Hello,

We sell recovery aids online to people who have had a stroke. We need a home trainer for a weak left hand: a soft, air-powered glove that closes and opens the fingers, a small table unit that drives it, and a thin glove for the good hand that makes the weak one follow. We expect to sell 20,000 sets a year.

The powered glove must close round wrists of 160 to 200 mm and weigh under 200 g. The good hand is up to 215 mm round, the wrist the same range. The whole set stays under 550 g. The table unit must fit within 120 mm across and 50 mm high without its plugs, and the hand must reach 1 m from it.

From flat, each finger should curl at least 140 degrees, summed over its joints, and the thumb 90, in no more than 10 seconds. Stiff fingers need 0.07 N m of opening effort on each digit, right up to straight. The closed hand should hold a full glass of 0.3 kg. Users must be able to leave any digit out of an exercise.

If the power fails, the hand must be free within 3 seconds, and something other than software must limit the force. The set runs from a 5 V, 2 A USB charger and draws at most 6.25 W. It is worked with one hand, so pressing a control must not tip the unit.

Returns hurt us. Our padded carton limits parcel drops to 30 g of shock, and nothing may come loose. We give a one-year warranty on two half-hour sessions a day. Leaks must be found before packing.

We sell at 79 euros, so the set should leave the factory for under 22. The maker moulds small plastic goods and has a sewing room. Its machines are flatbed, so nobody can stitch inside a closed finger.

Regards,
Product manager

# The design

**What the hand asks for**

Opening is the hard case. Closing can use any pressure a small pump makes, but opening a stiff finger by suction has less than one atmosphere to work with, and the brief wants 0.07 N m right up to straight. The glass weighs 2.9 N. Between thumb and fingers, with a cloth friction of 0.5 assumed, each side must press with 2.9 N. The thumb stands alone on its side, so it governs.

**One actuator that pushes and pulls**

A smooth rubber tube on the finger's back bends under pressure, but suction only flattens it. A bellows lengthens under pressure and shortens under suction, so one air line drives both ways.

The bellows measures 17 mm over the crests and 12 mm at the necks, which gives a working area of about 145 mm². Its axis lies 12 mm above 1.5 mm cloth, with a 0.5 mm tape beneath, so the lever to the tape's middle is 13.75 mm.

- Closing at 120 kPa: 0.12 × 145 = 17.4 N, and 17.4 × 13.75 = 0.24 N m.
- Opening at 80 kPa of suction: 0.08 × 145 × 13.75 = 0.16 N m at best. Folds that draw in may cut this to an estimated 0.13. At the straight end they also take about 0.07, which leaves 0.06 to 0.09.

With crests of only 14 mm the area falls to about 115 mm². That takes off another 0.03 N m, so even the best case would miss 0.07.

**Moulded in a resting curl**

A finger that curls 180 degrees lengthens its bellows by 3.14 × 13.75 = 43 mm. Moulded straight, the folds would take all of that in one direction. The index bellows is moulded at 82 degrees, so it closes up by 20 mm and stretches by 24 mm. The other digits are moulded at 60 to 118 degrees.

The material is TPU with a 0.6 mm wall. Blow moulding would thin the crests, so the bellows is injected round cores, which set the wall. The part must then stretch off them: 15.8 mm inside the crests over 10.8 mm inside the necks is 46%. There are three or four folds between bands, so that the steel between folds is not a thin fin.

**Tying thrust to the finger**

Neoprene alone would stretch under the thrust instead of letting the finger bend. A woven polyester tape, 13 × 0.5 mm and good for 700 N, runs under each finger's back. The stitches of every foot and root sleeve go through it.

Flatbed machines rule out sewing onto a finished finger. The feet are therefore separate from the bands: they are sewn on while the backs lie open, the pockets follow, and the bands snap in last. One band and one foot serve all 28 places. Both are PA6, because the band's legs must spring. At the tip, a cap with a front wall takes the thrust, in a foot with a 2.4 mm floor against 1.2 mm elsewhere. With the finger held straight the squeezed folds add to the air's 17.4 N, so the cap is sized for an estimated 23 N. The bellows' ends are cemented over barbed ABS spigots.

The powered glove's cloth is die cut. The pockets of thumb and fingers carry a silicone grip, printed on while they lie flat. The hand back is loop-faced, so hook patches close the cuff, hold the palm strap and carry the manifold.

**Choosing digits by hand**

Five electric valves would make exercises programmable. At 0.15 A each, held open together, they add 0.75 A to a system that already takes 1.1 A, which is 9.25 W against 6.25. They also cost more. Instead, each digit has a quarter-turn valve in its tube, with the handle in line with the tube when open.

A plain valve would keep a shut digit's air until someone opened it, and the hand must be free within 3 seconds. So the plug's bore has a branch. When shut, it joins the digit to a vent in the valve's side, while the pump's side is blocked. Branch and vent are 2.6 mm wide: at the bore's 2 mm, a handle left half turned would still trap the air over about 4 degrees. Body and plug each need one more core in the mould. The barbs are alike, and so are the plug's lugs, so the plug can go into its barrel, or the valve into its tube, the wrong way round. With the handle on top and the digit ahead, the vent belongs on the left and the open plug's branch on the right. Either mistake leaks in the test of the finished set.

Five separate hoses to the table would put those valves in the unit. A 4 × 7 mm silicone hose of 1.2 m weighs 25.9 mm² × 1,200 mm × 1.15 g/cm³ = 36 g. Four more bring the set from 480 to about 620 g. So one hose runs to a distributor on the cuff, and short tubes branch from there. The case squeezes the hose from 7 to 6.4 mm to relieve its barb.

**Air that lets go by itself**

One brushed diaphragm pump serves all the digits: 2.5 l/min, stalling at 150 kPa and at 80 kPa of suction. Two identical three-way valves reverse it, one leading to the glove and one to the room. Both rest on the pump's inlet. With no current, glove and room meet in the inlet's Y connector and the pressure drains past the pump. A relief valve in the air socket opens at 120 kPa, whatever the controller does. Strokes are timed, which saves a pressure sensor.

The bellows hold about 0.09 litre and the hose 0.015, with a little more in the branches, say 0.11 litre. If the flow falls evenly to zero at 150 kPa, filling this from full suction to 120 kPa takes about 8 s. The bellows also grow by about 0.03 litre from flat to fist, which makes it 9 to 9.5 s.

**A low table unit**

Standing up, the pump would be about 64 mm tall with its nozzles and terminals, over the 50 mm allowed. It lies down instead. Its 27 mm head and the two valves, stacked beside it to 26 mm, set the height. The housing has twelve sides, 97.2 mm across the flats and just under 100 mm over the rounded corners, and is 42 mm high on its feet.

A rubber sleeve holds the motor, and foam lies under the pump's head and the valves. In a 30 g shock the two valves, 30 g together, push on their clamp with 0.03 × 30 × 9.81 = 8.8 N. That bends its 8 × 1.6 mm section to about 28 MPa beside the screw. ABS yields at about 40 MPa, which leaves 3.7 N for the push of the squeezed foam, or 16 kPa over its 18 × 13 mm; the foam has still to be chosen to that.

Shell, bezel and manifold are moulded ABS, drafted for plain opening where possible. The shell needs slides for its two large ports, and the jack's hole is drilled.

**Power and leads**

Pump 0.9 A, two valves 0.3 A, logic and lamps 0.05 A: 1.25 A at 5 V. The pump has its own resettable fuse against a stall. A five-wire lead joins the socket board to the control board. The inner leads hang in loops, so the lid can lift 20 mm and tilt for unplugging.

**The good hand's glove**

A membrane switch in the palm senses the good hand closing. The little finger's side is open for 70 mm from the wrist. At the inner end of this opening the glove is about 205 mm round, so the cloth stretches about 5% over a 215 mm hand. A hook tab closes it.

**Assembly and service**

The pump, valves, air socket and tubes are joined outside the shell and lowered in as one set. The lid is closed by four screws from below. On the glove, each bellows is plugged and leak-tested alone before it is cemented to its sleeve. After that it cannot be exchanged cleanly. That is the price of a bonded seal.

**Check against the brief**

- **Wrists and good hand:** patterned for 160 to 200 mm and 215 mm; fit to be tested.
- **Mass:** glove about 170 g and set about 480 g, both estimates; to be weighed.
- **Table unit:** met, just under 100 mm across and 42 mm high.
- **Reach of 1 m:** met, with a 1.2 m hose.
- **Curl:** laid out for 180 degrees, 160 on the little finger and 100 on the thumb. Torque falls to an estimated 0.12 N m in the fist; to be tested.
- **Stroke in 10 s:** 9 to 9.5 s to full pressure by calculation, which is close; to be tested. If it takes longer, the pump must give more flow.
- **Opening effort:** missed at the low end of the estimate, which is 0.06 to 0.09 N m at full suction, and 0.01 less on the little finger, against 0.07; to be tested. The bellows must be moulded nearer to straight, so that the folds resist less there; how far has to be worked out, because closing loses the same torque.
- **Glass:** in the resting curl, 0.24 N m over the 73 mm from the thumb's first bend to its tip cap gives 3.3 N against the 2.9 that plain cloth needs. That margin is thin and rests on the assumed friction. It shrinks as the thumb curls further, and by 0.14 N for every 0.01 N m that a straighter bellows adds to the thumb's opening; to be tested. A dropped glass can cut, so the pockets of thumb and fingers have a printed silicone grip, to be tested wet too: at a friction of 0.9, assumed for silicone on dry glass, 1.6 N a side is enough.
- **Leaving a digit out:** met by a hand valve on each of the five digits, which blocks the pump's side and vents the digit.
- **Free in 3 s:** about 2 s estimated for open digits; to be tested. A digit whose valve is shut vents through it to the room. It holds about 0.02 of the 0.11 litre, so by the same estimate it is free 2 × 0.02 / 0.11 = 0.4 s after its handle turns.
- **Force limit without software:** met by the relief valve at 120 kPa, and in suction by the pump's stall at 80 kPa.
- **Power:** met in running: a stroke needs only one valve and takes 1.1 × 5 = 5.5 W. With everything on it is 6.25 W, with nothing to spare. Switched straight on, the pump would draw its stall current of 3 A for an instant, which is 15 W by itself. The control board therefore starts it on pulses, half the time on, and lengthens them as it speeds up. They come at 20 kHz, so that the winding evens out the motor's current, and a capacitor on the board evens out the charger's. At standstill that takes 0.5 × 0.5 × 15 = 3.75 W, against 4.5 W in running. The start is to be tested on the charger.
- **Tipping:** met at the keys' centres. The outer edges of the two side keys lie beyond the feet, but there it still takes more than 10 N to tip the unit, and touch keys need almost no force.
- **Carton shock and one-year life:** to be tested, above all the folds and the pump's brushes.
- **Leaks:** met by two tests: each bellows before fitting, and the finished set on a dummy hand, which covers the root bonds, valves and tubes. The second is run with the handles open and again with them shut, so that it covers the valves' vents too.
- **Flatbed sewing:** met on the powered glove's fingers by the split feet and bands; to be tested for the short finger sleeves of the good hand's glove.
- **Cost:** not costed, so the 22 euros aren't shown; parts, moulding and sewing time have to be priced before release. The hand valves, single brushed pump, timed strokes, shared band and die-cut cloth serve it.

The model doesn't have the straighter bellows yet.

design.py (build123d, millimetres) builds the pieces and their assembly, and ends with product, the parts list, where each made piece names the folder of its shop programs. Its other words: bodies: what moves as one, the first standing still; joins: how the copies of a body hold; joints: a tree, each at 0 in the pose drawn; stops: copies that meet at the end of a range; springs: their two ends; cables: drawn only; order: each copy with the way it comes from, and how far; show: about six seconds of the product at work; stands: false if it is held, hung or bolted down; mounted: what a wall, door or bench holds; beside: lies by the product; slings: cloth or cord fast to two bodies; yearly: how many are made in a year; spec: the ratings, loads, sizes and flows of such a product; drives: what moves each axis; tools: tool points with their payload. Part 1 of 3:

FILE: design.py
"""Soft pneumatic rehabilitation glove for the left hand, with its pump unit and mirror glove."""

import math
from collections import namedtuple
from functools import cache

from build123d import *


# ---- Where the three units stand
HAND = Location((114, 110, 222.5), (68.5, 7, 148))  # x along the middle finger, y toward the little finger, z out of the hand's back
UNIT = Rot(0, 0, -30)  # the hose leaves along y
MIRROR = Location((-58, 92, 46), (2, -35, -68))  # x along the hand, y toward the thumb

# ---- Cloth. A crease is (x, y, way to the side that folds, angle downward, width) on the flat pattern
CLOTH = 1.5
INDEX_CREASE = (0, -11, -96, 7, 4.5)
THUMB_CREASE = (0, -52, -111, 42, 16)  # it turns the thumb to face the index
THUMB_SIDE = [INDEX_CREASE, THUMB_CREASE]
LITTLE_SIDE = [(-37, 56, 112, 112, 8)]
CUFF_CREASES = [(-80, -66, -116, 131, 24), (-80, 86.5, 116.6, 64.4, 20)]  # under the wrist
WEB_SEAMS = [((-11.5, -38.5), (8.5, -41)), ((-3, -10.7), (44, -15.6)), ((-4, 11.5), (33, 11.5)), ((-12, 34.5), (20, 34.5))]
SEAM = [(-41.5, -72), *[root for root, _ in WEB_SEAMS], (-18, 55)]  # black meets orange
WRIST_EDGE = [(-33, 56, 8), (-41, 80, 4), (-74, 68, 8), (-137, 146, 13), (-160, 126, 13), (-119, 70), (-106, 44), (-99, 24), (-99, -18), (-104, -52), (-137, -84, 8), (-120, -108, 8), (-76, -66, 6)]
CUFF_PATCH_AT = (-125, 102, 127)  # under the cuff's long end; it closes round wrists of 160 to 200
STRAP_AT, STRAP_WIDTH, STRAP_WEB, STRAP_LENGTH = (-53.5, -31.5, -21), 21, 16, 239  # its round end on the flat pattern; it is narrower from the thumb's web on
STRAP_TAPER = (44, 62)
STRAP_CREASES = [(68, 0, 9, 54, 12), (99, 0, -26, 122.7, 19), (209.8, 0, 9.4, 69.3, 12)]  # through the web, across the palm and up its edge
HOOK_PATCH, PATCH_AT, WIDE_PATCH, WIDE_PATCH_AT = (20, 13, 1), 16, (34, 24), 5  # the wide ones close the cuff and carry the manifold
TIP_REACH, TONGUE_ANGLE, TONGUE_BEND = 10, 95, 6  # the panel's end closes the pocket
TAPE_WIDTH, TAPE = 13, 0.5  # woven polyester under each back, 700 N at break
SEAM_TAPE, SEAM_TAPE_LAP = (19, 8), 3  # behind each web seam, and so far on under the hand back

# ---- Digits. Each is straight on the flat pattern and curls in one plane; the wearer's sideways give is left out
Group = namedtuple("Group", "pitch bend", defaults=(0,))  # the folds between two bands: the bands' pitch, and how far the cloth under them bends
CREASE_GAP, WEB_ROUND, WEB_TAPER = 8, 6, 2  # flat cloth under a band; how a wide web and a narrow one end
# half: half the width of a digit's back; depths: of its pocket at mouth and tip (65, 74 and 55 round inside at the mouth); tip: the groups over the pocket
FINGER = dict(half=11, depths=(18.5, 13.5), tip=[Group(20, 20), Group(19, 20), Group(17, 12)])
THUMB = dict(half=13.5, depths=(19.5, 14), tip=[Group(15, 8), Group(15, 4)])
LITTLE = dict(half=10, depths=(15, 11), tip=[Group(15, 22), Group(15, 12)])
POCKET_SLIT, POCKET_WEB = 3, 4  # slits across a pocket gape as the finger straightens
# at: x, y and heading on the flat pattern; root: the groups from the back of the hand to the pocket's mouth
DIGITS = {
    "thumb": dict(THUMB, creases=THUMB_SIDE, at=(-35, -60, -37), root=[Group(21), Group(18.5, 14), Group(19, 18), Group(15, 16)]),
    "index": dict(FINGER, creases=THUMB_SIDE[:1], at=(-10, -27.5, -7), root=[Group(24), Group(21, 5), Group(21, 9), Group(20, 16)]),
    "middle": dict(FINGER, creases=[], at=(-5, 0, 0), root=[Group(26), Group(20, 6), Group(19, 20), Group(19, 22)]),
    "ring": dict(FINGER, creases=[], at=(-12, 23, 0), root=[Group(24), Group(19, 22), Group(19, 22), Group(19, 22)]),
    "little": dict(LITTLE, creases=[], at=(-18, 45, 0), root=[Group(20), Group(16, 26), Group(16, 26), Group(16, 26)]),
}

# ---- Bellows, bands, sleeves and caps
AXIS_HEIGHT = 12  # the bellows' axis above the cloth
CREST, NECK, FOLD_CREST, FOLD_ROOT = 17, 12, 0.9, 0.4  # valleys and necks are so wide that they stretch only 46% over the core
FOLDS, FOLD_PITCH = 4, 3.5
SKIN = 0.6  # TPU, Shore 90 A
BOND = 0.08  # room for the adhesive in a round seat
LAP, SPIGOT, SPIGOT_WALL, SPIGOT_LEAD, TIP_FLANGE = 5, NECK - 2 * SKIN - BOND, 1.4, 0.5, 1.2  # each end is cemented on a spigot, between a shoulder and a barb
SPIGOT_BARB, SPIGOT_LENGTH = LAP + 1, LAP + 2.5
BAND_LENGTH, BAND_WIDTH, BAND_TOP, BAND_SHOULDER = 6.4, 14.4, 20, 5.5
BAND_MOUTH, BAND_GRIP, BAND_LEG, BAND_KNEE = 9.3, 0.05, 1.4, 6
FOOT_WIDTH, FOOT_HEIGHT, FOOT_FLOOR, FOOT_PLAY = 19, 6.4, 1.2, 0.1
CATCH, CATCH_WIDTH, CATCH_HEIGHT = 0.6, 3.2, 4.2
STITCH_HOLE, STITCH_PITCH, TOE, TOE_WIDTH = 1.4, (3, 7), 5, 13
SLEEVE_FRONT, SLEEVE_REAR, SLEEVE_WIDTH, SLEEVE_FLOOR = 2, -15.4, 16, 1.5
SLEEVE_WALL, SLEEVE_ROOF, SLEEVE_TOP, SLEEVE_ARCH, FERRULE, FERRULE_END = 1.8, 18.3, 20.7, 30, 8.4, -4.2
TOE_FILLET = 3.5  # under the bellows' neck, where the sleeve's front toe holds it down against the thrust
CAP_SEAT, CAP_FRONT, CAP_ROUND, CAP_TONGUE, CAP_SLIT, TAB_REACH = 3, 5, 1.7, 7.8, 10, 9.5
TIP_FLOOR = 2.4  # the tip cap's foot carries the whole thrust of its bellows

# ---- Air lines: silicone tube of 60 Shore A, 4 x 7 on the glove, 3 x 5 in the pump unit and 3 x 6 at the pump's inlet
TUBE, TUBE_BORE, TUBE_BEND = 7, 4, 14
INNER_TUBE, INNER_BORE = 5, 3
INLET_TUBE = 6  # its thick wall keeps the bend open under suction
BARB, BARB_RISE, AIR_BORE = 7, 0.4, 2
BARREL, BARREL_BOTTOM, BARREL_TOP = 9, -5.9, 5.5
HUB, HUB_HOLLOW, HANDLE_LENGTH, HANDLE_WIDTH, HANDLE_HEIGHT = 9.4, 4.6, 25, 3.2, 3.6
VALVE_FLOAT, KEEPER, KEEPER_HEIGHT = 0.6, 8, 1.8  # the plug may sink or rise so far in its taper
VALVE_VENT = 2.6  # wider than the bore, so that a half-turned plug traps no air in its digit
STEM, STEM_TAPER, SEAT_BOTTOM, SEAT_TOP, LUG_WIDTH, LUG_DEPTH = 5.2, 7, -2.8, 2.9, 1.8, 2.6
TAIL, TAIL_BARB, TAIL_SLIT, SLIT_TOP, KEEPER_LEDGE = 3.6, 0.4, 1.2, -3.3, 0.8
TAIL_FLATS = 2.4  # the barbs pass the keeper when each leg gives 0.42, at about 27 N
SPRING_D, SPRING_WIRE, SPRING_COILS, SPRING_FREE = 5.6, 0.5, 3, 7.5  # 5 N as fitted
VALVES = {"thumb": (23, 68), "index": (21, -42), "middle": (28, -20), "ring": (22, -24), "little": (21, -26)}  # from the sleeve; lean, so slight that each handle clears its neighbours
LOOP_CORNER, LOOP_REACH, LOOP_RADIUS = (-128.5, -51, -2), 34.5, 16
TAG_DISC, TAG_STRAP, TAG_REACH, TAG_FILM, TAG_WRAP, TAG_AT = 17, 7.5, 20, 0.5, 300, 34
HOSE_WAY = [(262, 58, 82, 400), (346, 26, 3.5, 50), (395, 6, 3.5, 50), (390, -150, 3.5, 48), (495, -150, 3.5, 48), (480, 115, 3.5, 70), (260, 120, 3.5, 300), (118, 158, 3.5, 50), (58, 122, 28, 60)]  # x, y, z, bend radius
HOSE_BENDS = (25, 70)  # at the manifold and at the plug

# ---- Manifold; z = 0 is the plane of its tubes
MANIFOLD_AT = (-91, 18, 1.5)  # on the flat pattern
CASE_REAR, CASE_CORNER, CASE_NOSE, CASE_END, CASE_SIDE, CASE_ROUND = -19.5, 18, 23, 30, 35, 4
CASE_HALF, CASE_FLARE, CASE_WALL, CASE_RIM, CASE_RECESS = 7, 1.5, 1.8, 1.5, 0.4
FRONT_PORTS = {"index": -22.5, "middle": -7.5, "ring": 7.5, "little": 22.5}
REAR_PORT, HOSE_GRIP = 21, 6.4  # the case squeezes the hose to relieve its barb
GALLERY_X, GALLERY, GALLERY_HALF, GALLERY_BORE, STOPPER_HEAD = 0, 7.5, 26.5, 4.8, 6.8
CASE_SCREWS, CASE_RIBS = [(-10, -28.5), (-10, 28.5)], (-14.5, 14.5)
PILOT, PILOT_DEPTH, CLEAR, BOSS, SCREW_HEAD = 1.75, 6.6, 2.5, 4.6, 5  # for 2.2 mm tapping screws

# ---- Pump unit; radii are measured to the facets
FACETS, FACET_RADIUS, FACET_ROUND, WALL = 12, 48.5, 12, 2
FOOT_D, FOOT_H, FEET_RADIUS = 8, 2.2, 37
SHELL_OUTSIDE = [(FOOT_H, 42.6), (3.4, 43.9), (12.4, 47), (13, 47.8), (36.5, FACET_RADIUS)]  # height, radius
FLOOR, RIM = FOOT_H + WALL, SHELL_OUTSIDE[-1][0]
SHELL_INSIDE = [(FLOOR, 42), (13.6, 45.7), (RIM, FACET_RADIUS - WALL)]
TOP, BEZEL_KNEE, BEZEL_TOP_RADIUS, BEZEL_LIP = 42, 38.6, 45.2, 2
PANEL_RADIUS, PANEL, DECK = 44.2, 1.4, WALL
PANEL_GATE = (0, 15)  # on the underside
KEYS, KEY_D, KEY_DIMPLE = [(-23.5, 17.5), (-7.5, 22), (7.5, 22), (23.5, 17.5), (0, 35)], 10, 0.3
LAMPS, LAMP_D, PIPE_FOOT = {"green": (-17.5, 3.5), "white": (0, -35)}, 3, 4.2
DIGIT_Y, DIGIT_WIDTH, DIGIT_HEIGHT, SEGMENT, SEGMENT_GAP = -8, 15, 32, 1.4, 1.8
MASK_SLOT, MASK_WALL, MASK_PLATE, DIFFUSER = 2.6, 1, (22, 39), 1.2
POSTS, POST_TOP, POST_D = [(-21, 33), (21, 33), (-31, -24), (31, -24)], 33, 7.8
PORT_HEIGHT, POWER_HOLE, JACK_WAY, JACK_HOLE, JACK_RING, AIR_HOLE = 24.7, 8.6, -60, 5.4, 6.2, 6.9
VENTS, VENT = [(x, -32) for x in (-18, -14)] + [(x, 10) for x in (-36, -32, 28, 32, 36)], (1.6, 9)
PUMP_Y, PUMP_Z, PUMP_REAR, PUMP_JOINT, PUMP_FRONT = -5, 18.2, -38, -7, 19  # 370-size diaphragm pump
MOTOR_D, HEAD_D, NOZZLE_LENGTH, TERMINAL_SPAN = 24.4, 27, 5, 16
MOUNT_X, MOUNT_LENGTH, MOUNT_D, EAR_Y, EAR_Z, EAR, EAR_PITCH = -15.2, 16, 28, -23, 11, 2, 8
EAR_SQUEEZED, EAR_HOLE, WASHER = 1.7, 4.6, (2.7, 6, 0.5)
SOLENOID_Y, SOLENOID, SOLENOID_HEAD = 18.5, (20, 15, 13), (8, 10, 10)
SOLENOID_Z = (PORT_HEIGHT - SOLENOID[2], PORT_HEIGHT)
VALVE_PAD = (18, 13, 1.5)  # foam, squeezed to 1 under the valves and to 1.1 under the pump's head
HEAD_X, HEAD_WELL = (PUMP_JOINT + PUMP_FRONT) / 2, (28, 15, 0.6)
TWIN_PORTS, FORK_X, FORK_ANGLE, FORK_LEG, FORK_STEM, FORK_HUB, NOZZLE_BORE, BRANCH_BEND = 6, 22.5, 30, 9.6, 6.6, 4.2, 1.8, 7
PUMP_LINES = {"inlet": (SOLENOID_Y - TWIN_PORTS / 2, SOLENOID_Z[0], 38.5, 9, INLET_TUBE), "outlet": (SOLENOID_Y + TWIN_PORTS / 2, SOLENOID_Z[1], 41.5, 10.5, INNER_TUBE)}  # y at the valves, z at the pump, x of the turn, bend radius, diameter
CLAMP_X, CLAMP_Y, CLAMP_Z, CLAMP_WIDTH, CLAMP_WALL = -12, 31.5, 26, 8, 1.6
SOCKET_Y, SOCKET_FACE, SOCKET_D, SEAL_BORE, SEAL_DEPTH, LUG_X, LUG_Z = 37.5, 44.2, 9, 6.4, 4.5, 7.5, 16.5
SOCKET_BOTTOM, SOCKET_PIN, SOCKET_PIN_LENGTH = SOLENOID_Z[0] - 3, 2.4, 3
RELIEF_HEAD, RELIEF_NOSE, RELIEF_PORT = 1.6, (2.8, 4.5), 1
PLUG_STEM, PLUG_REACH, PLUG_GRIP, PLUG_CORE, PLUG_RIB, PLUG_RIBS, SEAL_AT = 6.2, 8.3, 14, 6.6, 10, 4, 6.3
BAYONET, BAYONET_AT = (9.2, 2.4, 1.3), 2.6  # span, width and thickness of the plug's lugs; from its shoulder
O_RING = (4, 1.5)
BOARD = 1.6
CONTROL_Z, CONTROL_SCREWS, BOARD_HOLE = 33.6, [(-14, 30), (14, 30), (-14, -31), (14, -31)], 2.4
CONTROL_EDGE = [(17.5, -39, 2), (22, -19, 2), (33, -17, 2), (33, 24, 2), (17.5, 27, 1), (17.5, 34, 2), (8, 41, 2)]  # the right half
SOCKET_BOARD_TOP, SOCKET_BOARD_SCREWS = 21.1, [(-9, -40), (22.5, -25.5)]
SOCKET_BOARD_EDGE = [(-13, -21.5, 1), (-13, -45.4, 1), (12, -45.4, 4), (26, -37.3, 1), (26, -21.5, 1)]
DC_FRONT, JACK_FRONT, JACK_COLLAR = -45.8, 45.7, 1.2
TOUCH_SPRING = (7, 0.4)
# Barrel socket and plug 3.5 x 1.35, jack socket and plug 3.5, USB-A plug
DC_SOCKET_PIN = 1.3  # centre pin
DC_SOCKET_MOUTH = 3.9  # opening for the plug
DC_SOCKET_WIDE = 6.4  # body width
DC_SOCKET_HIGH = 6.5  # height of the front block
DC_SOCKET_BLOCK = 2.5  # length of the front block
DC_SOCKET_LEN = 11.5  # body length
DC_SOCKET_FRONT = 10.8  # from the origin to the front face
DC_SOCKET_AXIS = 3.6  # the plug's axis above the board
DC_SOCKET_DEEP = 8.5  # depth that the plug enters
DC_SOCKET_SLEEVE = 5  # from the origin forward to the sleeve's terminal
DC_SOCKET_SIDE = [3.3, 2.5]  # the switch's terminal: sideways, forward
DC_SOCKET_TAB = [1.6, 0.3, 3]  # terminals: width, thickness, length below the board
JACK_BOARD_SOCKET_WIDE = 6.1  # body width
JACK_BOARD_SOCKET_LEN = 12.1  # body length
JACK_BOARD_SOCKET_HIGH = 5  # body height
JACK_BOARD_SOCKET_AXIS = 2.5  # the plug's axis above the board
JACK_BOARD_SOCKET_NOSE = 5  # nose diameter
JACK_BOARD_SOCKET_NOSE_L = 2  # nose length
JACK_BOARD_SOCKET_BORE = 3.6  # bore for the plug
JACK_BOARD_SOCKET_REACH = 14.5  # depth that the plug enters, from the nose's end
JACK_BOARD_SOCKET_TAGS = [[2.3, 3.2], [2.3, 10.2], [-2.3, 11.3]]  # terminals, as [x, y]
JACK_BOARD_SOCKET_TAG = [0.3, 1.2, 2.5]  # terminal: size along x, along y, length below the board
JACK_BOARD_SOCKET_PEGS = [[0, 1.6], [0, 8.6]]  # locating pegs, as [x, y]
JACK_BOARD_SOCKET_PEG = 1.1  # peg diameter
BARREL_PLUG, GRIP_D, GRIP_LENGTH, RELIEF_LENGTH, LEAD_D = 3.5, 8, 16, 13, 2.6
USB_GRIP, USB_SHELL, USB_AT = (24, 16, 8), (12, 12, 4.5), (-190, -20, 180)
JACK_PLUG_AT = (-190, 110, -120)
POWER_HANK, MIRROR_HANK, HANK_PITCH = (-158, -68, 80, 44, 3), (-196, 205, -30, 40, -4), 3  # each lead's spare length lies coiled on the table (x, y, way to its ends, radius, turns)

# ---- Mirror glove; z = 0 is its side seam
MITT_WRIST, MITT_WIDEST, MITT_FRONT, MITT_PALM_FRONT = (-95, 32), (0, 44), 21, -4
MITT_HEIGHT, MITT_ROUND, MITT_KNUCKLE, MITT_CLOTH = 17, 15, 32, 2
MITT_FINGERS, MITT_DROOP, MITT_FINGER_D, MITT_SLEEVE, MITT_LAP = [(8, 33), (9, 11), (8, -11), (6, -33)], 45, 21, 32, 6
MITT_HOLES, MITT_KNUCKLE_HOLE, MITT_HOLE = (15, 20.5, 26), -2, 1.5
MITT_THUMB, MITT_THUMB_D, MITT_THUMB_DEPTH = (-50, 15), (29, 23), 42
MITT_VENT, MITT_UNDERLAP = 70, 8
MITT_TAB_X, MITT_TAB_WIDTH, MITT_TAB_REACH, MITT_TAB_LAP, MITT_PATCH_AT = -81, 26, 36, 20, 22  # the tab closes it round wrists of 160 to 200
MITT_SWITCH = (-42, -10, 26, 16, 1)
MITT_TAPER = math.atan2(MITT_WIDEST[1] - MITT_WRIST[1], MITT_WIDEST[0] - MITT_WRIST[0])

LOW = (Align.CENTER, Align.CENTER, Align.MIN)
DRAFT, SHUT_OFF = 1, 3
SLOPE = math.tan(math.radians(DRAFT))


# ================================================================ Tools for cloth, tubes and drafted shapes

def on_flat(x, y, heading):
    return Location((x, y, 0), (0, 0, heading))


def fold(x, y, toward, angle, width):
    """Where the cloth beyond a crease comes to lie."""
    line, turn = on_flat(x, y, toward), math.radians(angle)
    chord = 2 * width / turn * math.sin(turn / 2) if angle else width
    return line * Pos(-width / 2, 0, 0) * Rot(0, angle / 2, 0) * Pos(chord, 0, 0) * Rot(0, angle / 2, 0) * Pos(-width / 2, 0, 0) * line.inverse()


def beyond(creases):
    place = Location()
    for crease in creases:
        place *= fold(*crease)
    return place


def laid(creases, x, y):
    """Where a point of a flat pattern comes to lie."""
    place = Location()
    for *line, angle, width in creases:
        line = on_flat(*line)
        share = min(max(spot(line.inverse(), x, y).X / width + 0.5, 0), 1)
        if not share:
            break
        place *= line * fold((share - 1) * width / 2, 0, 0, share * angle, share * width) * line.inverse()
    return place * Pos(x, y, 0)


def pattern(corners, holes=()):
    """A flat outline through corners (x, y, radius if rounded), with holes (x, y, diameter, and a slit's length along y)."""
    with BuildSketch() as flat:
        Polygon(*[c[:2] for c in corners], align=None)
        for x, y, radius in (c for c in corners if len(c) == 3):
            fillet(flat.vertices().sort_by_distance((x, y, 0))[0], radius)
        for x, y, d, *slit in holes:
            with Locations((x, y)):
                if slit:
                    SlotOverall(*slit, d, rotation=90, mode=Mode.SUBTRACT)
                else:
                    Circle(d / 2, mode=Mode.SUBTRACT)
    return flat.sketch.face()


def strip_of(faces, line, low, high):
    window = line * Pos((low + high) / 2, 0) * Face.make_rect(high - low, 1000)
    return [f for face in faces for part in face.intersect(window) or [] for f in part.faces()]


def rolled(face, radius, drop):
    """A flat face laid round the y axis' cylinder of that radius, and moved inward by drop."""
    def arc(x, y, lift=0):
        return Vector((radius - drop) * math.sin(x / radius), y, (radius - drop) * math.cos(x / radius) - radius if lift == 0 else lift)

    def shadow(wire):
        edges = []
        for edge in wire.edges():
            a, b = edge @ 0, edge @ 1
            straight = edge.geom_type == GeomType.LINE and min(abs(a.X - b.X), abs(a.Y - b.Y)) < 1e-6
            points = [arc(p.X, p.Y, -abs(radius)) for p in (edge @ (k / 12) for k in range(13))]
            edges.append(Edge.make_line(points[0], points[-1]) if straight else Edge.make_spline(points[:-1], periodic=True) if edge.is_closed else Edge.make_spline(points))
        return Wire(edges)

    drum = Face.extrude(Edge.make_three_point_arc(*(arc(k * radius, -500) for k in (-0.6, 0, 0.6))), (0, 1000, 0))
    prism = Solid.extrude(Face(shadow(face.outer_wire()), [shadow(w) for w in face.inner_wires()]), (0, 0, 2 * abs(radius)))
    return [f for part in drum.intersect(prism) for f in part.faces()]


def drape(corners, chains, thickness=CLOTH, holes=()):
    """A flat pattern bent along chains of creases that run outward from its base; z = 0 is the middle of the base."""
    base, skin, under = [pattern(corners, holes)], [], Pos(0, 0, -thickness / 2)
    for chain in chains:
        place, rest = Location(), base
        for k, (x, y, toward, angle, width) in enumerate(chain):
            line, radius, steps = on_flat(x, y, toward), width / math.radians(angle), math.ceil(abs(angle) / 60)
            near = strip_of(rest, line, -500, -width / 2)
            if k:
                skin += [place * under * face for face in near]
            else:
                base = near
            for step in range(steps):
                low, run = width * (step / steps - 0.5), width / steps
                middle = line * Pos(low + run / 2, 0, 0)
                tangent = place * line * fold(low + run / 4, 0, 0, angle / steps / 2, run / 2) * Pos(low + run / 2, 0, 0)
                skin += [tangent * f for face in strip_of(rest, line, low, low + run) for f in rolled(middle.inverse() * face, radius, thickness / 2)]
                place *= line * fold(low + run / 2, 0, 0, angle / steps, run) * line.inverse()
            rest = strip_of(rest, line, width / 2, 500)
        skin += [place * under * face for face in rest]
    sheet = Shell([under * face for face in base] + skin)
    flat = sheet.faces().filter_by(GeomType.PLANE).sort_by_distance((under * base[0]).center())[0]
    with BuildPart() as cloth:
        add(Solid.thicken(sheet, math.copysign(thickness, flat.normal_at().Z)))
    return cloth.part


def turned(profile, at=Location()):
    """A profile (radius, z) revolved about the z axis of a place."""
    with BuildPart() as part:
        with BuildSketch(Plane.XZ):
            Polygon(*profile, align=None)
        revolve(axis=Axis.Z)
    return at * part.part


def peg(x, y, root, tip, d, draft=DRAFT):
    """A drafted round peg, of diameter d at its tip."""
    flare = abs(tip - root) * math.tan(math.radians(draft))
    return turned([(0, root), (d / 2 + flare, root), (d / 2, tip), (0, tip)], Pos(x, y, 0))


def rib(x, y, root, tip, length, width, draft=DRAFT):
    """A drafted rib, length by width at its tip."""
    flare = 2 * abs(tip - root) * math.tan(math.radians(draft))
    return Solid.make_loft([Pos(x, y, z) * Wire.make_rect(length + more, width + more) for z, more in ((root, flare), (tip, 0))], ruled=True)


def pointing(at, way):
    return Plane(at, z_dir=way).location


def barb(at, way, bore=TUBE_BORE, length=BARB, root=1):
    """A hose barb for a tube of that bore; it starts root inside what carries it."""
    shank = bore / 2 + 0.05
    return turned([(0, -root), (shank, -root), (shank, length - 3), (bore / 2 + BARB_RISE, length - 2.7), (bore / 2 - 0.02, length), (0, length)], pointing(at, way))


def airway(at, way, length, d=AIR_BORE):
    """A cored passage that widens toward its mouth."""
    return turned([(0, 0), (d / 2 - length * SLOPE / 2, 0), (d / 2, length), (0, length)], pointing(at, way))


def tube(path, outer=TUBE, bore=TUBE_BORE):
    with BuildPart() as part:
        with BuildSketch(Plane(path @ 0, z_dir=path % 0)):
            Circle(outer / 2)
            Circle(bore / 2, mode=Mode.SUBTRACT)
        sweep(path=path)
    return part.part


def bent_line(*points, radius=TUBE_BEND):
    with BuildLine() as line:
        FilletPolyline(*points, radius=radius)
    return Wire(line.edges())


def spot(place, x=0, y=0, z=0):
    return (place * Pos(x, y, z)).position


def way_of(place, x, y, z):
    return spot(place, x, y, z) - place.position


def flat_spot(place, x, y, radius=0):
    at = spot(place, x, y)
    return (at.X, at.Y, radius) if radius else (at.X, at.Y)


# ================================================================ The digits

def length_of(groups):
    return sum(group.pitch for group in groups)


def creases_of(groups):
    """One under each group that bends, square to the digit."""
    return [(length_of(groups[:k]) + group.pitch / 2, 0, 0, group.bend, group.pitch - CREASE_GAP) for k, group in enumerate(groups) if group.bend]


def stations(groups):
    """The places of the bands as worn, in the middle of the cloth."""
    return [laid(creases_of(groups), length_of(groups[:k]), 0) for k in range(len(groups) + 1)]


def groups_of(digit):
    return DIGITS[digit]["root"] + DIGITS[digit]["tip"]


@cache
def bands_of(digit):
    """Root, bands and tip of a digit on the hand."""
    return [beyond(DIGITS[digit]["creases"]) * on_flat(*DIGITS[digit]["at"]) * place for place in stations(groups_of(digit))]


ON_CLOTH = Pos(0, 0, CLOTH / 2)
ON_AXIS = Pos(0, 0, CLOTH / 2 + AXIS_HEIGHT)


def necks_of(digit):
    return [place * ON_AXIS for place in stations(groups_of(digit))]


@cache
def folds_of(digit):
    """Each valley and crest of each group: its place, the radius to its centre, valley (1) or crest (-1), and the wall's slope before and after it."""
    necks, land, groups = necks_of(digit), BAND_LENGTH / 2 + 0.1, []
    for a, b in zip(necks, necks[1:]):
        spine = Edge.make_spline([spot(a, land if groups else SLEEVE_FRONT + LAP), spot(b, -land)], tangents=[way_of(a, 1, 0, 0), way_of(b, 1, 0, 0)])
        count, valley = min(FOLDS, round(spine.length / FOLD_PITCH)), NECK / 2 + FOLD_ROOT
        centres = [valley, *[CREST / 2 - FOLD_CREST, valley] * count]
        run, rises = spine.length / 2 / count, [after - before for before, after in zip(centres, centres[1:])]
        slopes = [0, *[math.atan2(rise, run) + math.copysign(math.asin((FOLD_ROOT + FOLD_CREST) / math.hypot(rise, run)), rise) for rise in rises], 0]
        places = [Plane(spine @ u, x_dir=spine % u, z_dir=(spine % u).cross(Vector(0, 1, 0))).location for u in (k / 2 / count for k in range(len(centres)))]
        groups.append([(place, centre, (-1) ** k, *slopes[k:k + 2]) for k, (place, centre) in enumerate(zip(places, centres))])
    return groups


def bellows_form(digit, inside=False, past=0):
    """The outside of a bellows, or the room in it: rounded folds between each two bands, and an open neck at each end."""
    def ring(place, x, radius):
        return place * Edge.make_circle(radius, Plane((x, 0, 0), x_dir=(0, 0, -1), z_dir=(1, 0, 0)))

    necks, skin = necks_of(digit), SKIN * inside
    rim, tip = ring(necks[0], SLEEVE_FRONT - past, NECK / 2 - skin), ring(necks[-1], CAP_SEAT - TIP_FLANGE + past, NECK / 2 - skin)
    faces = [Face(Wire(rim))]
    for place, centre, kind, before, after in (turn for group in folds_of(digit) for turn in group):
        radius = FOLD_ROOT + skin if kind > 0 else skin - FOLD_CREST
        arc = [(radius * math.sin(slope), centre - radius * math.cos(slope)) for slope in (before, (before + after) / 2, after)]
        faces += [Face.make_surface_from_curves(rim, ring(place, *arc[0])), place * Face.revolve(Edge.make_three_point_arc(*[(x, 0, -r) for x, r in arc]), 360, Axis.X)]
        rim = ring(place, *arc[2])
    return Solid(Shell(faces + [Face.make_surface_from_curves(rim, tip), Face(Wire(tip))]))


def make_bellows(digit):
    """One moulding from root to tip."""
    with BuildPart() as bellows:
        add(bellows_form(digit))
        add(bellows_form(digit, inside=True, past=1), mode=Mode.SUBTRACT)
    return bellows.part


def spigot_side():
    """The points (radius, z) of a spigot for a bellows' neck, from its shoulder to its nose; its barb catches in the first fold."""
    return [(SPIGOT / 2, 0), (SPIGOT / 2, LAP + 0.3), (SPIGOT / 2 + BARB_RISE, SPIGOT_BARB), (SPIGOT / 2 - SPIGOT_LEAD, SPIGOT_LENGTH)]


def tip_plug_hollow():
    return peg(0, 0, SPIGOT_LENGTH, 0.2, SPIGOT - 2 * SPIGOT_WALL)


def make_tip_plug():
    """A cup that shuts the bellows; its flange bears on the tip cap's front wall."""
    flange = (NECK - SKIN) / 2
    with BuildPart() as plug:
        add(turned([(0, -TIP_FLANGE), (flange, -TIP_FLANGE), (flange, 0), *spigot_side(), (0, SPIGOT_LENGTH)]))
        add(tip_plug_hollow(), mode=Mode.SUBTRACT)
    return plug.part


def band_arch(floor):
    with BuildSketch(Plane.YZ) as arch:
        with Locations((0, floor)):
            Rectangle(BAND_WIDTH, BAND_TOP - floor, align=(Align.CENTER, Align.MIN))
        fillet(arch.vertices().group_by(Axis.Y)[-1], BAND_SHOULDER)
    return arch.sketch


def band_gap(bore, mouth=BAND_MOUTH):
    """The seat that snaps over a neck, and the room between two springy legs."""
    legs, throat = BAND_WIDTH / 2 - BAND_LEG, BAND_KNEE + BAND_LEG
    half = [(legs, 0), (legs, BAND_KNEE), (mouth / 2, throat), (mouth / 2, AXIS_HEIGHT)]
    with BuildSketch(Plane.YZ) as gap:
        Polygon(*half, *[(-y, z) for y, z in half[::-1]], align=None)
        with Locations((0, AXIS_HEIGHT)):
            Circle(bore / 2)
    return gap.sketch


def band_barbs(floor):
    """One on each leg, which catches under the bar of its foot."""
    leg = BAND_WIDTH / 2
    with BuildPart() as barbs:
        with BuildSketch(Plane.YZ):
            Polygon((leg - 0.5, floor + 0.1), (leg, floor + 0.1), (leg + CATCH, CATCH_HEIGHT - 0.5), (leg + CATCH, CATCH_HEIGHT), (leg - 0.5, CATCH_HEIGHT), align=None)
            mirror(about=Plane.YZ)
        extrude(amount=CATCH_WIDTH / 2, both=True)
    return barbs.part


def make_band():
    with BuildPart() as band:
        extrude(band_arch(FOOT_FLOOR) - band_gap(NECK - 2 * BAND_GRIP), BAND_LENGTH / 2, both=True, taper=DRAFT / 2)
        add(band_barbs(FOOT_FLOOR))
    return band.part


def cap_hollow():
    with BuildPart() as hollow:
        extrude(Pos(-BAND_LENGTH / 2, 0, 0) * band_gap(NECK + 2 * BOND, BAND_WIDTH - 2 * BAND_LEG), BAND_LENGTH / 2 + CAP_SEAT, taper=DRAFT / 2)
    return hollow.part


def make_tip_cap():
    """A band with a front wall, which takes the thrust of the bellows' plug; only a tongue of it reaches down, so that the legs can spring."""
    with BuildPart() as cap:
        for length in (CAP_FRONT, -BAND_LENGTH / 2):
            extrude(band_arch(TIP_FLOOR), length, taper=DRAFT / 2)
        fillet(cap.faces().sort_by(Axis.X)[-1].edges().filter_by(lambda e: e.center().Z > BAND_KNEE), CAP_ROUND)
        add(cap_hollow(), mode=Mode.SUBTRACT)
        with Locations(*[(CAP_SEAT, side * (CAP_TONGUE + BAND_WIDTH) / 2, 0) for side in (-1, 1)]):
            Box(CAP_FRONT, BAND_WIDTH, CAP_SLIT, align=(Align.MIN, Align.CENTER, Align.MIN), mode=Mode.SUBTRACT)
        add(band_barbs(TIP_FLOOR))
    return cap.part


def foot_windows():
    """The cores that rise through a foot's floor and form its two bars."""
    inner = BAND_WIDTH / 2 + FOOT_PLAY
    return [rib(0, side * (inner + 1.5), -0.1, CATCH_HEIGHT + FOOT_PLAY, CATCH_WIDTH + 2 * FOOT_PLAY, 3, SHUT_OFF) for side in (-1, 1)]


def band_foot(thickness, front, reach, stitches):
    """A floor that is sewn on like a button, between two stirrups; they end at front, and the floor at reach."""
    inner, outer, rear = BAND_WIDTH / 2 + FOOT_PLAY, FOOT_WIDTH / 2, -BAND_LENGTH / 2
    with BuildPart() as foot:
        with BuildSketch(Plane.YZ):
            Polygon((inner, 0), (outer, 0), (outer, thickness), (outer - 0.7, FOOT_HEIGHT), (inner + 0.4, FOOT_HEIGHT), (inner + 0.06, FOOT_HEIGHT - 0.8), (inner, thickness), align=None)
            mirror(about=Plane.YZ)
        extrude(amount=BAND_LENGTH, both=True)
        add(rib((front + rear) / 2, 0, 0, FOOT_HEIGHT, front - rear - 2 * FOOT_HEIGHT * SLOPE, 2 * FOOT_WIDTH), mode=Mode.INTERSECT)
        with BuildSketch() as floor:
            with Locations((rear, 0)):
                Rectangle(reach - rear, 2 * inner + 0.2, align=(Align.MIN, Align.CENTER))
            if reach > BAND_LENGTH:
                fillet(floor.vertices().group_by(Axis.X)[-1], reach - CAP_FRONT)
            with Locations(*[(x, side * STITCH_PITCH[1] / 2) for x in stitches for side in (-1, 1)]):
                Circle(STITCH_HOLE / 2, mode=Mode.SUBTRACT)
        extrude(amount=thickness)
        add(foot_windows(), mode=Mode.SUBTRACT)
    return foot.part


def make_band_foot():
    """Its stitches go through the back and the stay tape."""
    return band_foot(FOOT_FLOOR, BAND_LENGTH / 2, BAND_LENGTH / 2, (-STITCH_PITCH[0] / 2, STITCH_PITCH[0] / 2))


def make_tip_foot():
    """Its tab reaches over the nail, so that the thrust on the cap can't tip it, and its stirrups are as long as the cap."""
    return band_foot(TIP_FLOOR, CAP_FRONT, TAB_REACH, (-STITCH_PITCH[0] / 2, STITCH_PITCH[0] / 2, TAB_REACH - STITCH_PITCH[0]))


SLEEVE_TOES = (SLEEVE_REAR - TOE, SLEEVE_FRONT + SPIGOT_BARB + TOE)  # the needle passes the spigot
SLEEVE_STITCHES = [(x, side * STITCH_PITCH[1] / 2) for x in (SLEEVE_TOES[0] + 2, SLEEVE_TOES[1] - 2) for side in (-1, 1)]
SLEEVE_SPIGOT = pointing((SLEEVE_FRONT, 0, AXIS_HEIGHT), (1, 0, 0))


def root_sleeve_cores():
    """The bore of the barb, the hollow of ferrule and spigot, and the hole for the tube."""
    floor, narrow, wide = FERRULE_END + SPIGOT_WALL, FERRULE / 2 - SLEEVE_WALL, SPIGOT / 2 - SPIGOT_WALL
    hollow = [(0, floor - SLEEVE_FRONT), (narrow, floor - SLEEVE_FRONT), (narrow + 0.1, -0.2), (wide, 0), (wide + SPIGOT_LENGTH * SLOPE, SPIGOT_LENGTH), (0, SPIGOT_LENGTH)]
    return [airway((floor, 0, AXIS_HEIGHT), (-1, 0, 0), BARB + SPIGOT_WALL), turned(hollow, SLEEVE_SPIGOT),
            airway((SLEEVE_REAR + SLEEVE_WALL + 0.5, 0, AXIS_HEIGHT), (-1, 0, 0), SLEEVE_WALL + 1, TUBE + 0.5)]


def make_root_sleeve():
    """A roof on two end walls, and a toe to sew down at each end; its barb takes the tube, and its spigot the bellows, which bears on the front wall."""
    middle, length = (SLEEVE_FRONT + SLEEVE_REAR) / 2, SLEEVE_FRONT - SLEEVE_REAR
    with BuildPart() as sleeve:
        with BuildSketch(Plane.XZ) as side:
            with Locations((middle, SLEEVE_TOP / 2)):
                Rectangle(length, SLEEVE_TOP + 0.1)
            with Locations((sum(SLEEVE_TOES) / 2, SLEEVE_FLOOR / 2)):
                Rectangle(SLEEVE_TOES[1] - SLEEVE_TOES[0], SLEEVE_FLOOR + 0.1)
            fillet(side.vertices().sort_by_distance((SLEEVE_FRONT, SLEEVE_FLOOR, 0))[0], TOE_FILLET)
            with Locations((middle, (SLEEVE_FLOOR + SLEEVE_ROOF) / 2)):
                RectangleRounded(length - 2 * SLEEVE_WALL, SLEEVE_ROOF - SLEEVE_FLOOR, 0.8, mode=Mode.SUBTRACT)
        extrude(amount=SLEEVE_WIDTH / 2 + 1, both=True, taper=DRAFT * 0.6)
        with BuildSketch(Plane.YZ):
            half = [(TOE_WIDTH / 2, -1), (TOE_WIDTH / 2, AXIS_HEIGHT), (SLEEVE_WIDTH / 2, SLEEVE_ROOF - 1), (SLEEVE_WIDTH / 2, SLEEVE_TOP)]
            Polygon(*half, *[(-y, z) for y, z in half[::-1]], align=None)
            with Locations((0, SLEEVE_TOP - 0.1 - SLEEVE_ARCH)):
                Circle(SLEEVE_ARCH, mode=Mode.INTERSECT)
        extrude(amount=2 * length, both=True, mode=Mode.INTERSECT)
        with Locations((FERRULE_END, 0, AXIS_HEIGHT)):
            Cylinder(FERRULE / 2, SLEEVE_FRONT - 1 - FERRULE_END, rotation=(0, 90, 0), align=LOW)
        add(barb((FERRULE_END, 0, AXIS_HEIGHT), (-1, 0, 0)))
        add(turned([(0, -1), (SPIGOT / 2, -1), *spigot_side()[1:], (0, SPIGOT_LENGTH)], SLEEVE_SPIGOT))
        add(root_sleeve_cores(), mode=Mode.SUBTRACT)
        with Locations(*SLEEVE_STITCHES):
            Cylinder(STITCH_HOLE / 2, 3 * SLEEVE_FLOOR, mode=Mode.SUBTRACT)
    return sleeve.part


# ================================================================ The glove's cloth: each function gives a pattern and its creases

def hand_back_cut():
    return SEAM + WRIST_EDGE, [THUMB_SIDE + CUFF_CREASES[:1], LITTLE_SIDE + CUFF_CREASES[1:]]


def web_seams(digit):
    """Where a back begins and where its web ends, on its thumb's side and on the other; the outer edges have no web."""
    k = list(DIGITS).index(digit)
    return [SEAM[:1], *WEB_SEAMS, SEAM[-1:]][k:k + 2]


def web_notch(digit, seam):
    """How far along a digit its web ends, and the radius there; 0 where the web is too narrow for one."""
    x, y = flat_spot(on_flat(*DIGITS[digit]["at"]).inverse(), *seam[-1])
    return x, min(max(math.floor(abs(y) - DIGITS[digit]["half"] - 0.5), 0), WEB_ROUND)


def back_cut(digit):
    """A digit's back, unbroken from the hand back to the tongue that closes its pocket."""
    d, groups = DIGITS[digit], groups_of(digit)
    root, half, tongue = on_flat(*d["at"]), d["half"], length_of(groups) + TIP_REACH + TONGUE_BEND / 2
    edges = []
    for side, seam in zip((-1, 1), web_seams(digit)):
        x, radius = web_notch(digit, seam)
        notch = [flat_spot(root, x if radius else x + WEB_TAPER, side * half, radius)] if seam[1:] else []
        edges.append([*seam, *notch, flat_spot(root, tongue + d["depths"][1] - 1, side * half, half - 1)])
    creases = [(*flat_spot(root, x, 0), d["at"][2], angle, width) for x, _, _, angle, width in creases_of(groups) + [(tongue, 0, 0, TONGUE_ANGLE, TONGUE_BEND)]]
    return edges[0] + edges[1][::-1], [d["creases"][1:] + creases]


def stay_tape_cut(digit):
    """The bellows' tie. It lies under the back and ends in the pocket's tip seam; the stitches of the root sleeve and of every foot go through it, so that the neoprene carries none of the thrust."""
    d, inward, half = DIGITS[digit], (CLOTH + TAPE) / 2, TAPE_WIDTH / 2
    groups = [Group(group.pitch - inward * math.radians(group.bend), group.bend) for group in groups_of(digit)]
    turn, trough = math.radians(TONGUE_ANGLE), d["half"] - CLOTH
    tongue, bend = length_of(groups) + TIP_REACH, TONGUE_BEND - inward * turn
    floor = d["depths"][1] - CLOTH / 2 - trough + math.sqrt(trough ** 2 - half ** 2)
    start, end = SLEEVE_TOES[0], tongue + bend + floor - bend / turn * (1 - math.cos(turn))
    return [(start, -half), (end, -half), (end, half), (start, half)], [creases_of(groups) + [(tongue + bend / 2, 0, 0, TONGUE_ANGLE, bend)]], TAPE


def pocket_layout(size):
    """A trough from the fourth band to the tip, slit across under each group but the last: its pattern, and its place seen from that band.
    Its edges are flush with the back's, and are overlocked to them; the allowance that the machine trims off is not drawn, nor is the silicone grip printed on the outside."""
    groups, radius = size["tip"], size["half"] - CLOTH / 2
    start, end = -BAND_LENGTH / 2, length_of(groups) + TIP_REACH + 2
    under = [laid(creases_of(groups), start + (end - start) * k / 10, 0) * Pos(0, 0, -CLOTH / 2) for k in range(11)]
    keel = [spot(place, z=-depth) for place, depth in zip((under[0], under[-1]), size["depths"])]
    frame = Plane(keel[0], x_dir=keel[1] - keel[0], z_dir=(keel[1] - keel[0]).cross(Vector(0, 1, 0)))
    rim, ends = [frame.to_local_coords(place.position) for place in under], [frame.to_local_coords(p) for p in keel]
    round_ = math.pi * radius / 2

    def mitre(foot, top):
        heights = [(radius * (1 - math.cos(math.radians(a))), radius * math.radians(a)) for a in (20, 50, 80)]
        return [(foot.X + (top.X - foot.X) * h / top.Z, s) for h, s in heights]

    half = mitre(ends[0], rim[0]) + [(p.X, round_ + p.Z - radius) for p in rim] + mitre(ends[1], rim[-1])[::-1]
    corners = [(x, -s) for x, s in half] + half[::-1]
    knuckles = [frame.location.inverse() * laid(creases_of(groups), x, 0) * Pos(0, 0, -CLOTH / 2) for x, *_ in creases_of(groups)[:-1]]
    slits = [(round(spot(place, z=-size["depths"][0]).X), 0, POCKET_SLIT, 2 * round(round_ + spot(place).Z - radius - POCKET_WEB)) for place in knuckles]
    return (corners, [[(0, 0, 90, -180, 2 * round_)]], CLOTH, slits), frame.location * Pos(0, -radius, radius) * Rot(-90, 0, 0) * Pos(0, round_, 0)


def strap_cut():
    """Sewn inside the hand back at the little finger's edge, it crosses the palm, comes up through the thumb's web and hooks on the back, so that it draws the knuckles' cloth down on the hand."""
    half, web = STRAP_WIDTH / 2, STRAP_WEB - STRAP_WIDTH / 2
    return [(0, -half, half - 1), (STRAP_LENGTH, -half, 2), (STRAP_LENGTH, web, 2), (STRAP_TAPER[1], web, 10), (STRAP_TAPER[0], half, 30), (0, half, half - 1)], [STRAP_CREASES]


def patch_cut(length, width):
    x, y = length / 2, width / 2
    return [(-x, -y, 2), (x, -y, 2), (x, y, 2), (-x, y, 2)], []


def tag_cut():
    """A disc on a strap whose end is curled round the thumb's tube."""
    wrap, half, r = math.radians(TAG_WRAP) * ((TUBE + TAG_FILM) / 2 - 0.1), TAG_STRAP / 2, TAG_DISC / 2
    neck = math.degrees(math.asin(half / r))
    turns = [neck + (360 - 2 * neck) * (k + 0.5) / 4 for k in range(4)]
    reach = r / math.cos(math.radians((360 - 2 * neck) / 8))
    shoulder = r * math.cos(math.radians(neck)) - TAG_REACH
    disc = [(reach * math.cos(math.radians(a)) - TAG_REACH, reach * math.sin(math.radians(a)), r - 0.05) for a in turns]
    return [(wrap + 0.6, -half), (wrap + 0.6, half), (shoulder, half), *disc, (shoulder, -half)], [[(wrap / 2, 0, 0, TAG_WRAP, wrap)]]


def make_hand_back():
    return drape(*hand_back_cut())


def make_back(digit):
    return drape(*back_cut(digit))


def make_stay_tape(digit):
    return drape(*stay_tape_cut(digit))


def make_seam_tape():
    with BuildPart() as tape:
        Box(*SEAM_TAPE, TAPE, align=(Align.MIN, Align.CENTER, Align.CENTER))
    return tape.part


def make_pocket(size):
    return drape(*pocket_layout(size)[0])


def make_strap():
    return drape(*strap_cut())


def make_hook_patch(size):
    with BuildPart() as patch:
        extrude(pattern(patch_cut(*size[:2])[0]), HOOK_PATCH[2] / 2, both=True)
    return patch.part


def make_tag():
    return drape(*tag_cut(), TAG_FILM)


# ================================================================ Hand valves, manifold and tubes

MANIFOLD = on_flat(*MANIFOLD_AT) * Pos(0, 0, CLOTH / 2 + HOOK_PATCH[2] + CASE_HALF)
STRAP = laid(THUMB_SIDE, *STRAP_AT[:2]) * Rot(0, 0, STRAP_AT[2])
CUFF_LAP = beyond(LITTLE_SIDE + CUFF_CREASES[1:]) * on_flat(*CUFF_PATCH_AT)
VALVE_END = BARREL / 2 + BARB
HANDLE_UNDER, KEEPER_TOP = BARREL_TOP + VALVE_FLOAT, BARREL_BOTTOM - VALVE_FLOAT
SPRING_FITTED = SEAT_BOTTOM - KEEPER_TOP


def cock(z):
    """A point (radius, z) on the taper that the plug and its barrel share."""
    return (STEM / 2 + z * math.tan(math.radians(STEM_TAPER)), z)


def valve_bore():
    """The plug's seat, and above it a clear mouth with a lead-in."""
    mouth = cock(SEAT_TOP + VALVE_FLOAT)[0]
    return turned([(0, SEAT_BOTTOM), cock(SEAT_BOTTOM), cock(SEAT_TOP + VALVE_FLOAT), (mouth + 0.03, BARREL_TOP - 0.3), (mouth + 0.25, BARREL_TOP), (0, BARREL_TOP)])


def make_valve_body():
    """A barrel between two barbs, with the spring's room under its seat and a vent in its side; two notches in its rim give the plug a quarter turn."""
    with BuildPart() as body:
        add(turned([(0, BARREL_BOTTOM), (BARREL / 2 - 0.15, BARREL_BOTTOM), (BARREL / 2, 0), (BARREL / 2 - 0.15, BARREL_TOP), (0, BARREL_TOP)]))
        for side in (-1, 1):
            add(barb((side * BARREL / 2, 0, 0), (side, 0, 0)))
        for side in (-1, 1):
            add(airway((0, 0, 0), (side, 0, 0), VALVE_END), mode=Mode.SUBTRACT)
        add(valve_bore(), mode=Mode.SUBTRACT)
        add(airway((0, 0, 0), (0, 1, 0), BARREL / 2 + 0.5, VALVE_VENT), mode=Mode.SUBTRACT)
        add(peg(0, 0, BARREL_BOTTOM, SEAT_BOTTOM, SPRING_D + 0.3), mode=Mode.SUBTRACT)
        with BuildSketch(Plane.XY.offset(BARREL_TOP - LUG_DEPTH)):
            with PolarLocations(0, 2):
                with Locations((-LUG_WIDTH / 2 - 0.02, -LUG_WIDTH / 2 - 0.02)):
                    Rectangle(BARREL, BARREL, align=(Align.MIN, Align.MIN))
        extrude(amount=LUG_DEPTH, mode=Mode.SUBTRACT)
    return body.part

def make_valve_plug():
    """Its cross hole lies along the handle, with a branch that joins the digit to the vent when shut; the spring draws its greased taper into the seat, by the keeper that snaps on its slit tail."""
    top, ledge, tip = HANDLE_UNDER + HANDLE_HEIGHT, KEEPER_TOP - KEEPER_LEDGE, KEEPER_TOP - KEEPER_HEIGHT
    neck, tail = cock(SEAT_TOP - 0.4), TAIL / 2
    with BuildPart() as plug:
        with BuildSketch(Plane.XY.offset(HANDLE_UNDER)) as handle:
            Circle(HUB / 2)
            SlotOverall(HANDLE_LENGTH, HANDLE_WIDTH)
            fillet(handle.vertices().filter_by(lambda v: 3 < abs(v.X) < HUB / 2 and abs(v.Y) > 1), 3)
        extrude(amount=HANDLE_HEIGHT, taper=2 * DRAFT)
        add(turned([(0, HANDLE_UNDER), (neck[0] + 0.04, HANDLE_UNDER), neck, cock(SEAT_BOTTOM + 0.3), (tail, SEAT_BOTTOM - 0.1), (tail, ledge - 0.2), (tail - 0.2, tip), (0, tip)]))
        add(turned([(0, ledge), (tail + TAIL_BARB, ledge), (tail + TAIL_BARB, ledge - 0.2), (tail - 0.1, tip), (0, tip)]) & Solid.make_box(STEM, TAIL_FLATS, KEEPER_HEIGHT, Plane((-STEM / 2, -TAIL_FLATS / 2, tip))))
        with Locations((0, 0, HANDLE_UNDER)):
            Box(BARREL - 0.3, LUG_WIDTH, LUG_DEPTH, align=(Align.CENTER, Align.CENTER, Align.MAX))
        add(turned([(0, top), (HUB_HOLLOW / 2, top), (HUB_HOLLOW / 2 - 0.2, HANDLE_UNDER + 1), (1.5, HANDLE_UNDER + 0.4), (1.4, 2.6), (0, 2.6)]), mode=Mode.SUBTRACT)
        add(rib(0, 0, tip, SLIT_TOP, TAIL_SLIT, STEM + 1), mode=Mode.SUBTRACT)
        Cylinder(AIR_BORE / 2, BARREL, rotation=(0, 90, 0), mode=Mode.SUBTRACT)
        add(airway((0, 0.3, 0), (0, -1, 0), BARREL / 2 + 0.3, VALVE_VENT), mode=Mode.SUBTRACT)
    return plug.part


def make_valve_keeper():
    bore, room = TAIL / 2 + 0.06, TAIL / 2 + TAIL_BARB + 0.2
    ledge, bottom = KEEPER_TOP - KEEPER_LEDGE, KEEPER_TOP - KEEPER_HEIGHT
    with BuildPart() as keeper:
        add(turned([(bore + 0.2, KEEPER_TOP), (KEEPER / 2, KEEPER_TOP), (KEEPER / 2 - 0.1, bottom), (room, bottom), (room, ledge), (bore, ledge), (bore, KEEPER_TOP - 0.2)]))
    return keeper.part


def make_valve_spring():
    with BuildPart() as spring:
        with BuildSketch():
            Circle(SPRING_D / 2)
            Circle(SPRING_D / 2 - SPRING_WIRE, mode=Mode.SUBTRACT)
        extrude(amount=SPRING_FITTED)
    return spring.part


@cache
def air_line(digit):
    """The valve's place, and the ways of the tubes from the distributor to it and from it to the root sleeve."""
    axis, (back, lean) = bands_of(digit)[0] * ON_AXIS, VALVES[digit]
    near = spot(axis, SLEEVE_REAR - 2)
    if digit == "thumb":
        start, corners = spot(MANIFOLD, GALLERY_X - GALLERY / 2 - 0.2, -REAR_PORT), [spot(MANIFOLD, -LOOP_REACH, -REAR_PORT), Vector(LOOP_CORNER)]
    else:
        start, corners = spot(MANIFOLD, GALLERY_X + GALLERY / 2 + 0.2, FRONT_PORTS[digit]), [spot(MANIFOLD, CASE_NOSE - abs(FRONT_PORTS[digit]) / 6 + 1, FRONT_PORTS[digit])]
    along = (near - corners[-1]).normalized()
    valve = Plane(near - along * (back - 2), x_dir=along, z_dir=along.cross(Vector(0, 1, 0))).location * Rot(lean, 0, 0)
    feed = bent_line(start, *corners, spot(valve, -BARREL / 2 - 0.1), radius=LOOP_RADIUS if digit == "thumb" else TUBE_BEND)
    return valve, feed, bent_line(spot(valve, BARREL / 2 + 0.1), near, spot(axis, FERRULE_END - 0.2))


def make_feed_tube(digit):
    return tube(air_line(digit)[1])


def make_root_tube(digit):
    return tube(air_line(digit)[2])


def case_outline(z, grow):
    with BuildSketch() as outline:
        with BuildLine():
            Polyline((CASE_CORNER, -CASE_END), (CASE_NOSE, 0), (CASE_CORNER, CASE_END))
            Line((CASE_REAR, -CASE_END), (CASE_REAR, CASE_END))
            for side in (-1, 1):
                ThreePointArc((CASE_REAR, side * CASE_END), (0, side * CASE_SIDE), (CASE_CORNER, side * CASE_END))
        make_face()
        fillet(outline.vertices().sort_by(Axis.X)[-1], 10 * CASE_ROUND)
        fillet(outline.vertices().filter_by(lambda v: abs(v.Y) > CASE_END - 1), CASE_ROUND)
        if grow:
            offset(amount=grow)
    return Pos(0, 0, z) * outline.sketch.face().outer_wire()


def case_form(*levels):
    return Solid.make_loft([case_outline(*level) for level in levels], ruled=True)


def case_outside(side):
    return case_form((0, CASE_FLARE), (side * (CASE_HALF - 0.5), 0.2), (side * CASE_HALF, -0.3))


def case_half(side):
    """Cover (1) or base (-1) of the manifold: a tray with seats for the distributor and notches for the tubes."""
    roof = side * (CASE_HALF - CASE_WALL)
    with BuildPart() as half:
        add(case_outside(side))
        add(case_form((0, CASE_FLARE - CASE_WALL), (roof, 0.4 - CASE_WALL)), mode=Mode.SUBTRACT)
        for y in CASE_RIBS:
            add(rib(GALLERY_X, y, roof, 0, GALLERY + 4, 1.1))
        with Locations((GALLERY_X, 0, 0)):
            Cylinder(GALLERY / 2 + 0.05, 2 * GALLERY_HALF, rotation=(90, 0, 0), mode=Mode.SUBTRACT)
        with Locations(*[(CASE_NOSE, y, 0) for y in FRONT_PORTS.values()], (CASE_REAR, -REAR_PORT, 0)):
            Cylinder(TUBE / 2 + 0.25, 14, rotation=(0, 90, 0), mode=Mode.SUBTRACT)
        with Locations((CASE_REAR, REAR_PORT, 0)):
            Cylinder(HOSE_GRIP / 2, 14, rotation=(0, 90, 0), mode=Mode.SUBTRACT)
    return half.part


def make_manifold_cover():
    with BuildPart() as cover:
        add(case_half(1))
        add(case_form((CASE_HALF, -CASE_RIM), (CASE_HALF - CASE_RECESS, -CASE_RIM - 0.3)), mode=Mode.SUBTRACT)
        for x, y in CASE_SCREWS:
            add(peg(x, y, CASE_HALF - CASE_WALL, -0.5, BOSS))
            add(peg(x, y, -0.5, CASE_HALF - CASE_WALL, PILOT, DRAFT / 2), mode=Mode.SUBTRACT)
    return cover.part


CASE_SEAT = -2.2


def make_manifold_base():
    with BuildPart() as base:
        add(case_half(-1))
        for x, y in CASE_SCREWS:
            add(peg(x, y, CASE_WALL - CASE_HALF, -0.5, POST_D - 0.6))
            add(peg(x, y, -CASE_HALF, CASE_SEAT, SCREW_HEAD - 0.2), mode=Mode.SUBTRACT)
            with Locations((x, y, CASE_SEAT)):
                Cylinder(CLEAR / 2, 3, align=LOW, mode=Mode.SUBTRACT)
    return base.part


DISTRIBUTOR_PORTS = {1: list(FRONT_PORTS.values()), -1: [-REAR_PORT, REAR_PORT]}
STOPPER_SEAT = 2.5


def gallery_core(at, way, length, d):
    """A gallery that ends in the seat for a stopper."""
    return [airway(at, way, length - STOPPER_SEAT, d), Solid.make_cylinder(GALLERY_BORE / 2, STOPPER_SEAT, Plane(at, z_dir=way).offset(length - STOPPER_SEAT))]


def distributor_cores():
    """The gallery, the bores of the front barbs and those of the rear ones."""
    return [gallery_core((0, CASE_WALL - GALLERY_HALF, 0), (0, 1, 0), 2 * GALLERY_HALF - CASE_WALL, GALLERY_BORE - 0.2),
            *[[airway((0, y, 0), (side, 0, 0), GALLERY / 2 + BARB) for y in ports] for side, ports in DISTRIBUTOR_PORTS.items()]]


def make_distributor():
    """One gallery with six barbs; a stopper shuts the end that its core leaves by."""
    with BuildPart() as distributor:
        Cylinder(GALLERY / 2, 2 * GALLERY_HALF, rotation=(90, 0, 0))
        add([barb((side * GALLERY / 2, y, 0), (side, 0, 0), root=1.2) for side, ports in DISTRIBUTOR_PORTS.items() for y in ports])
        for cores in distributor_cores():
            add(cores, mode=Mode.SUBTRACT)
    return distributor.part


def make_stopper():
    seat = (GALLERY_BORE - BOND) / 2
    with BuildPart() as stopper:
        add(turned([(0, 1), (STOPPER_HEAD / 2 - 0.05, 1), (STOPPER_HEAD / 2, 0), (seat, 0), (seat, -1.8), (seat - 0.3, -2.2), (seat - 1.3, -2.2), (seat - 1.4, -0.2), (0, -0.2)]))
    return stopper.part


def hose_plug_cores():
    middle = (PLUG_GRIP + BARB - PLUG_REACH) / 2
    return [airway((0, 0, middle), (0, 0, way), middle + PLUG_REACH) for way in (1, -1)]


def make_hose_plug():
    """Stem with bayonet lugs and an O-ring groove toward -z, ribbed grip, and a barb for the hose."""
    stem, core, groove, land = PLUG_STEM / 2, PLUG_CORE / 2, O_RING[0] / 2, O_RING[1] * 0.7
    profile = [(0, -PLUG_REACH), (stem - 0.4, -PLUG_REACH), (stem, 0.6 - PLUG_REACH), (stem, -SEAL_AT - land), (groove, -SEAL_AT - land), (groove, land - SEAL_AT), (stem, land - SEAL_AT), (stem, 0)]
    for k in range(PLUG_RIBS):
        z = k * (PLUG_GRIP - 1.7) / (PLUG_RIBS - 1)
        profile += [(core, z)] * bool(k) + [(PLUG_RIB / 2, z + 0.1), (PLUG_RIB / 2, z + 1.6), (core, z + 1.7)]
    with BuildPart() as plug:
        add(turned(profile + [(0, PLUG_GRIP)]))
        add(barb((0, 0, PLUG_GRIP), (0, 0, 1)))
        with Locations((0, 0, -BAYONET_AT)):
            Box(*BAYONET, align=(Align.CENTER, Align.CENTER, Align.MAX))
        add(hose_plug_cores(), mode=Mode.SUBTRACT)
    return plug.part


HOSE_PLUG = UNIT * Plane((0, FACET_RADIUS - 0.2, PORT_HEIGHT), x_dir=(1, 0, 0), z_dir=(0, 1, 0)).location
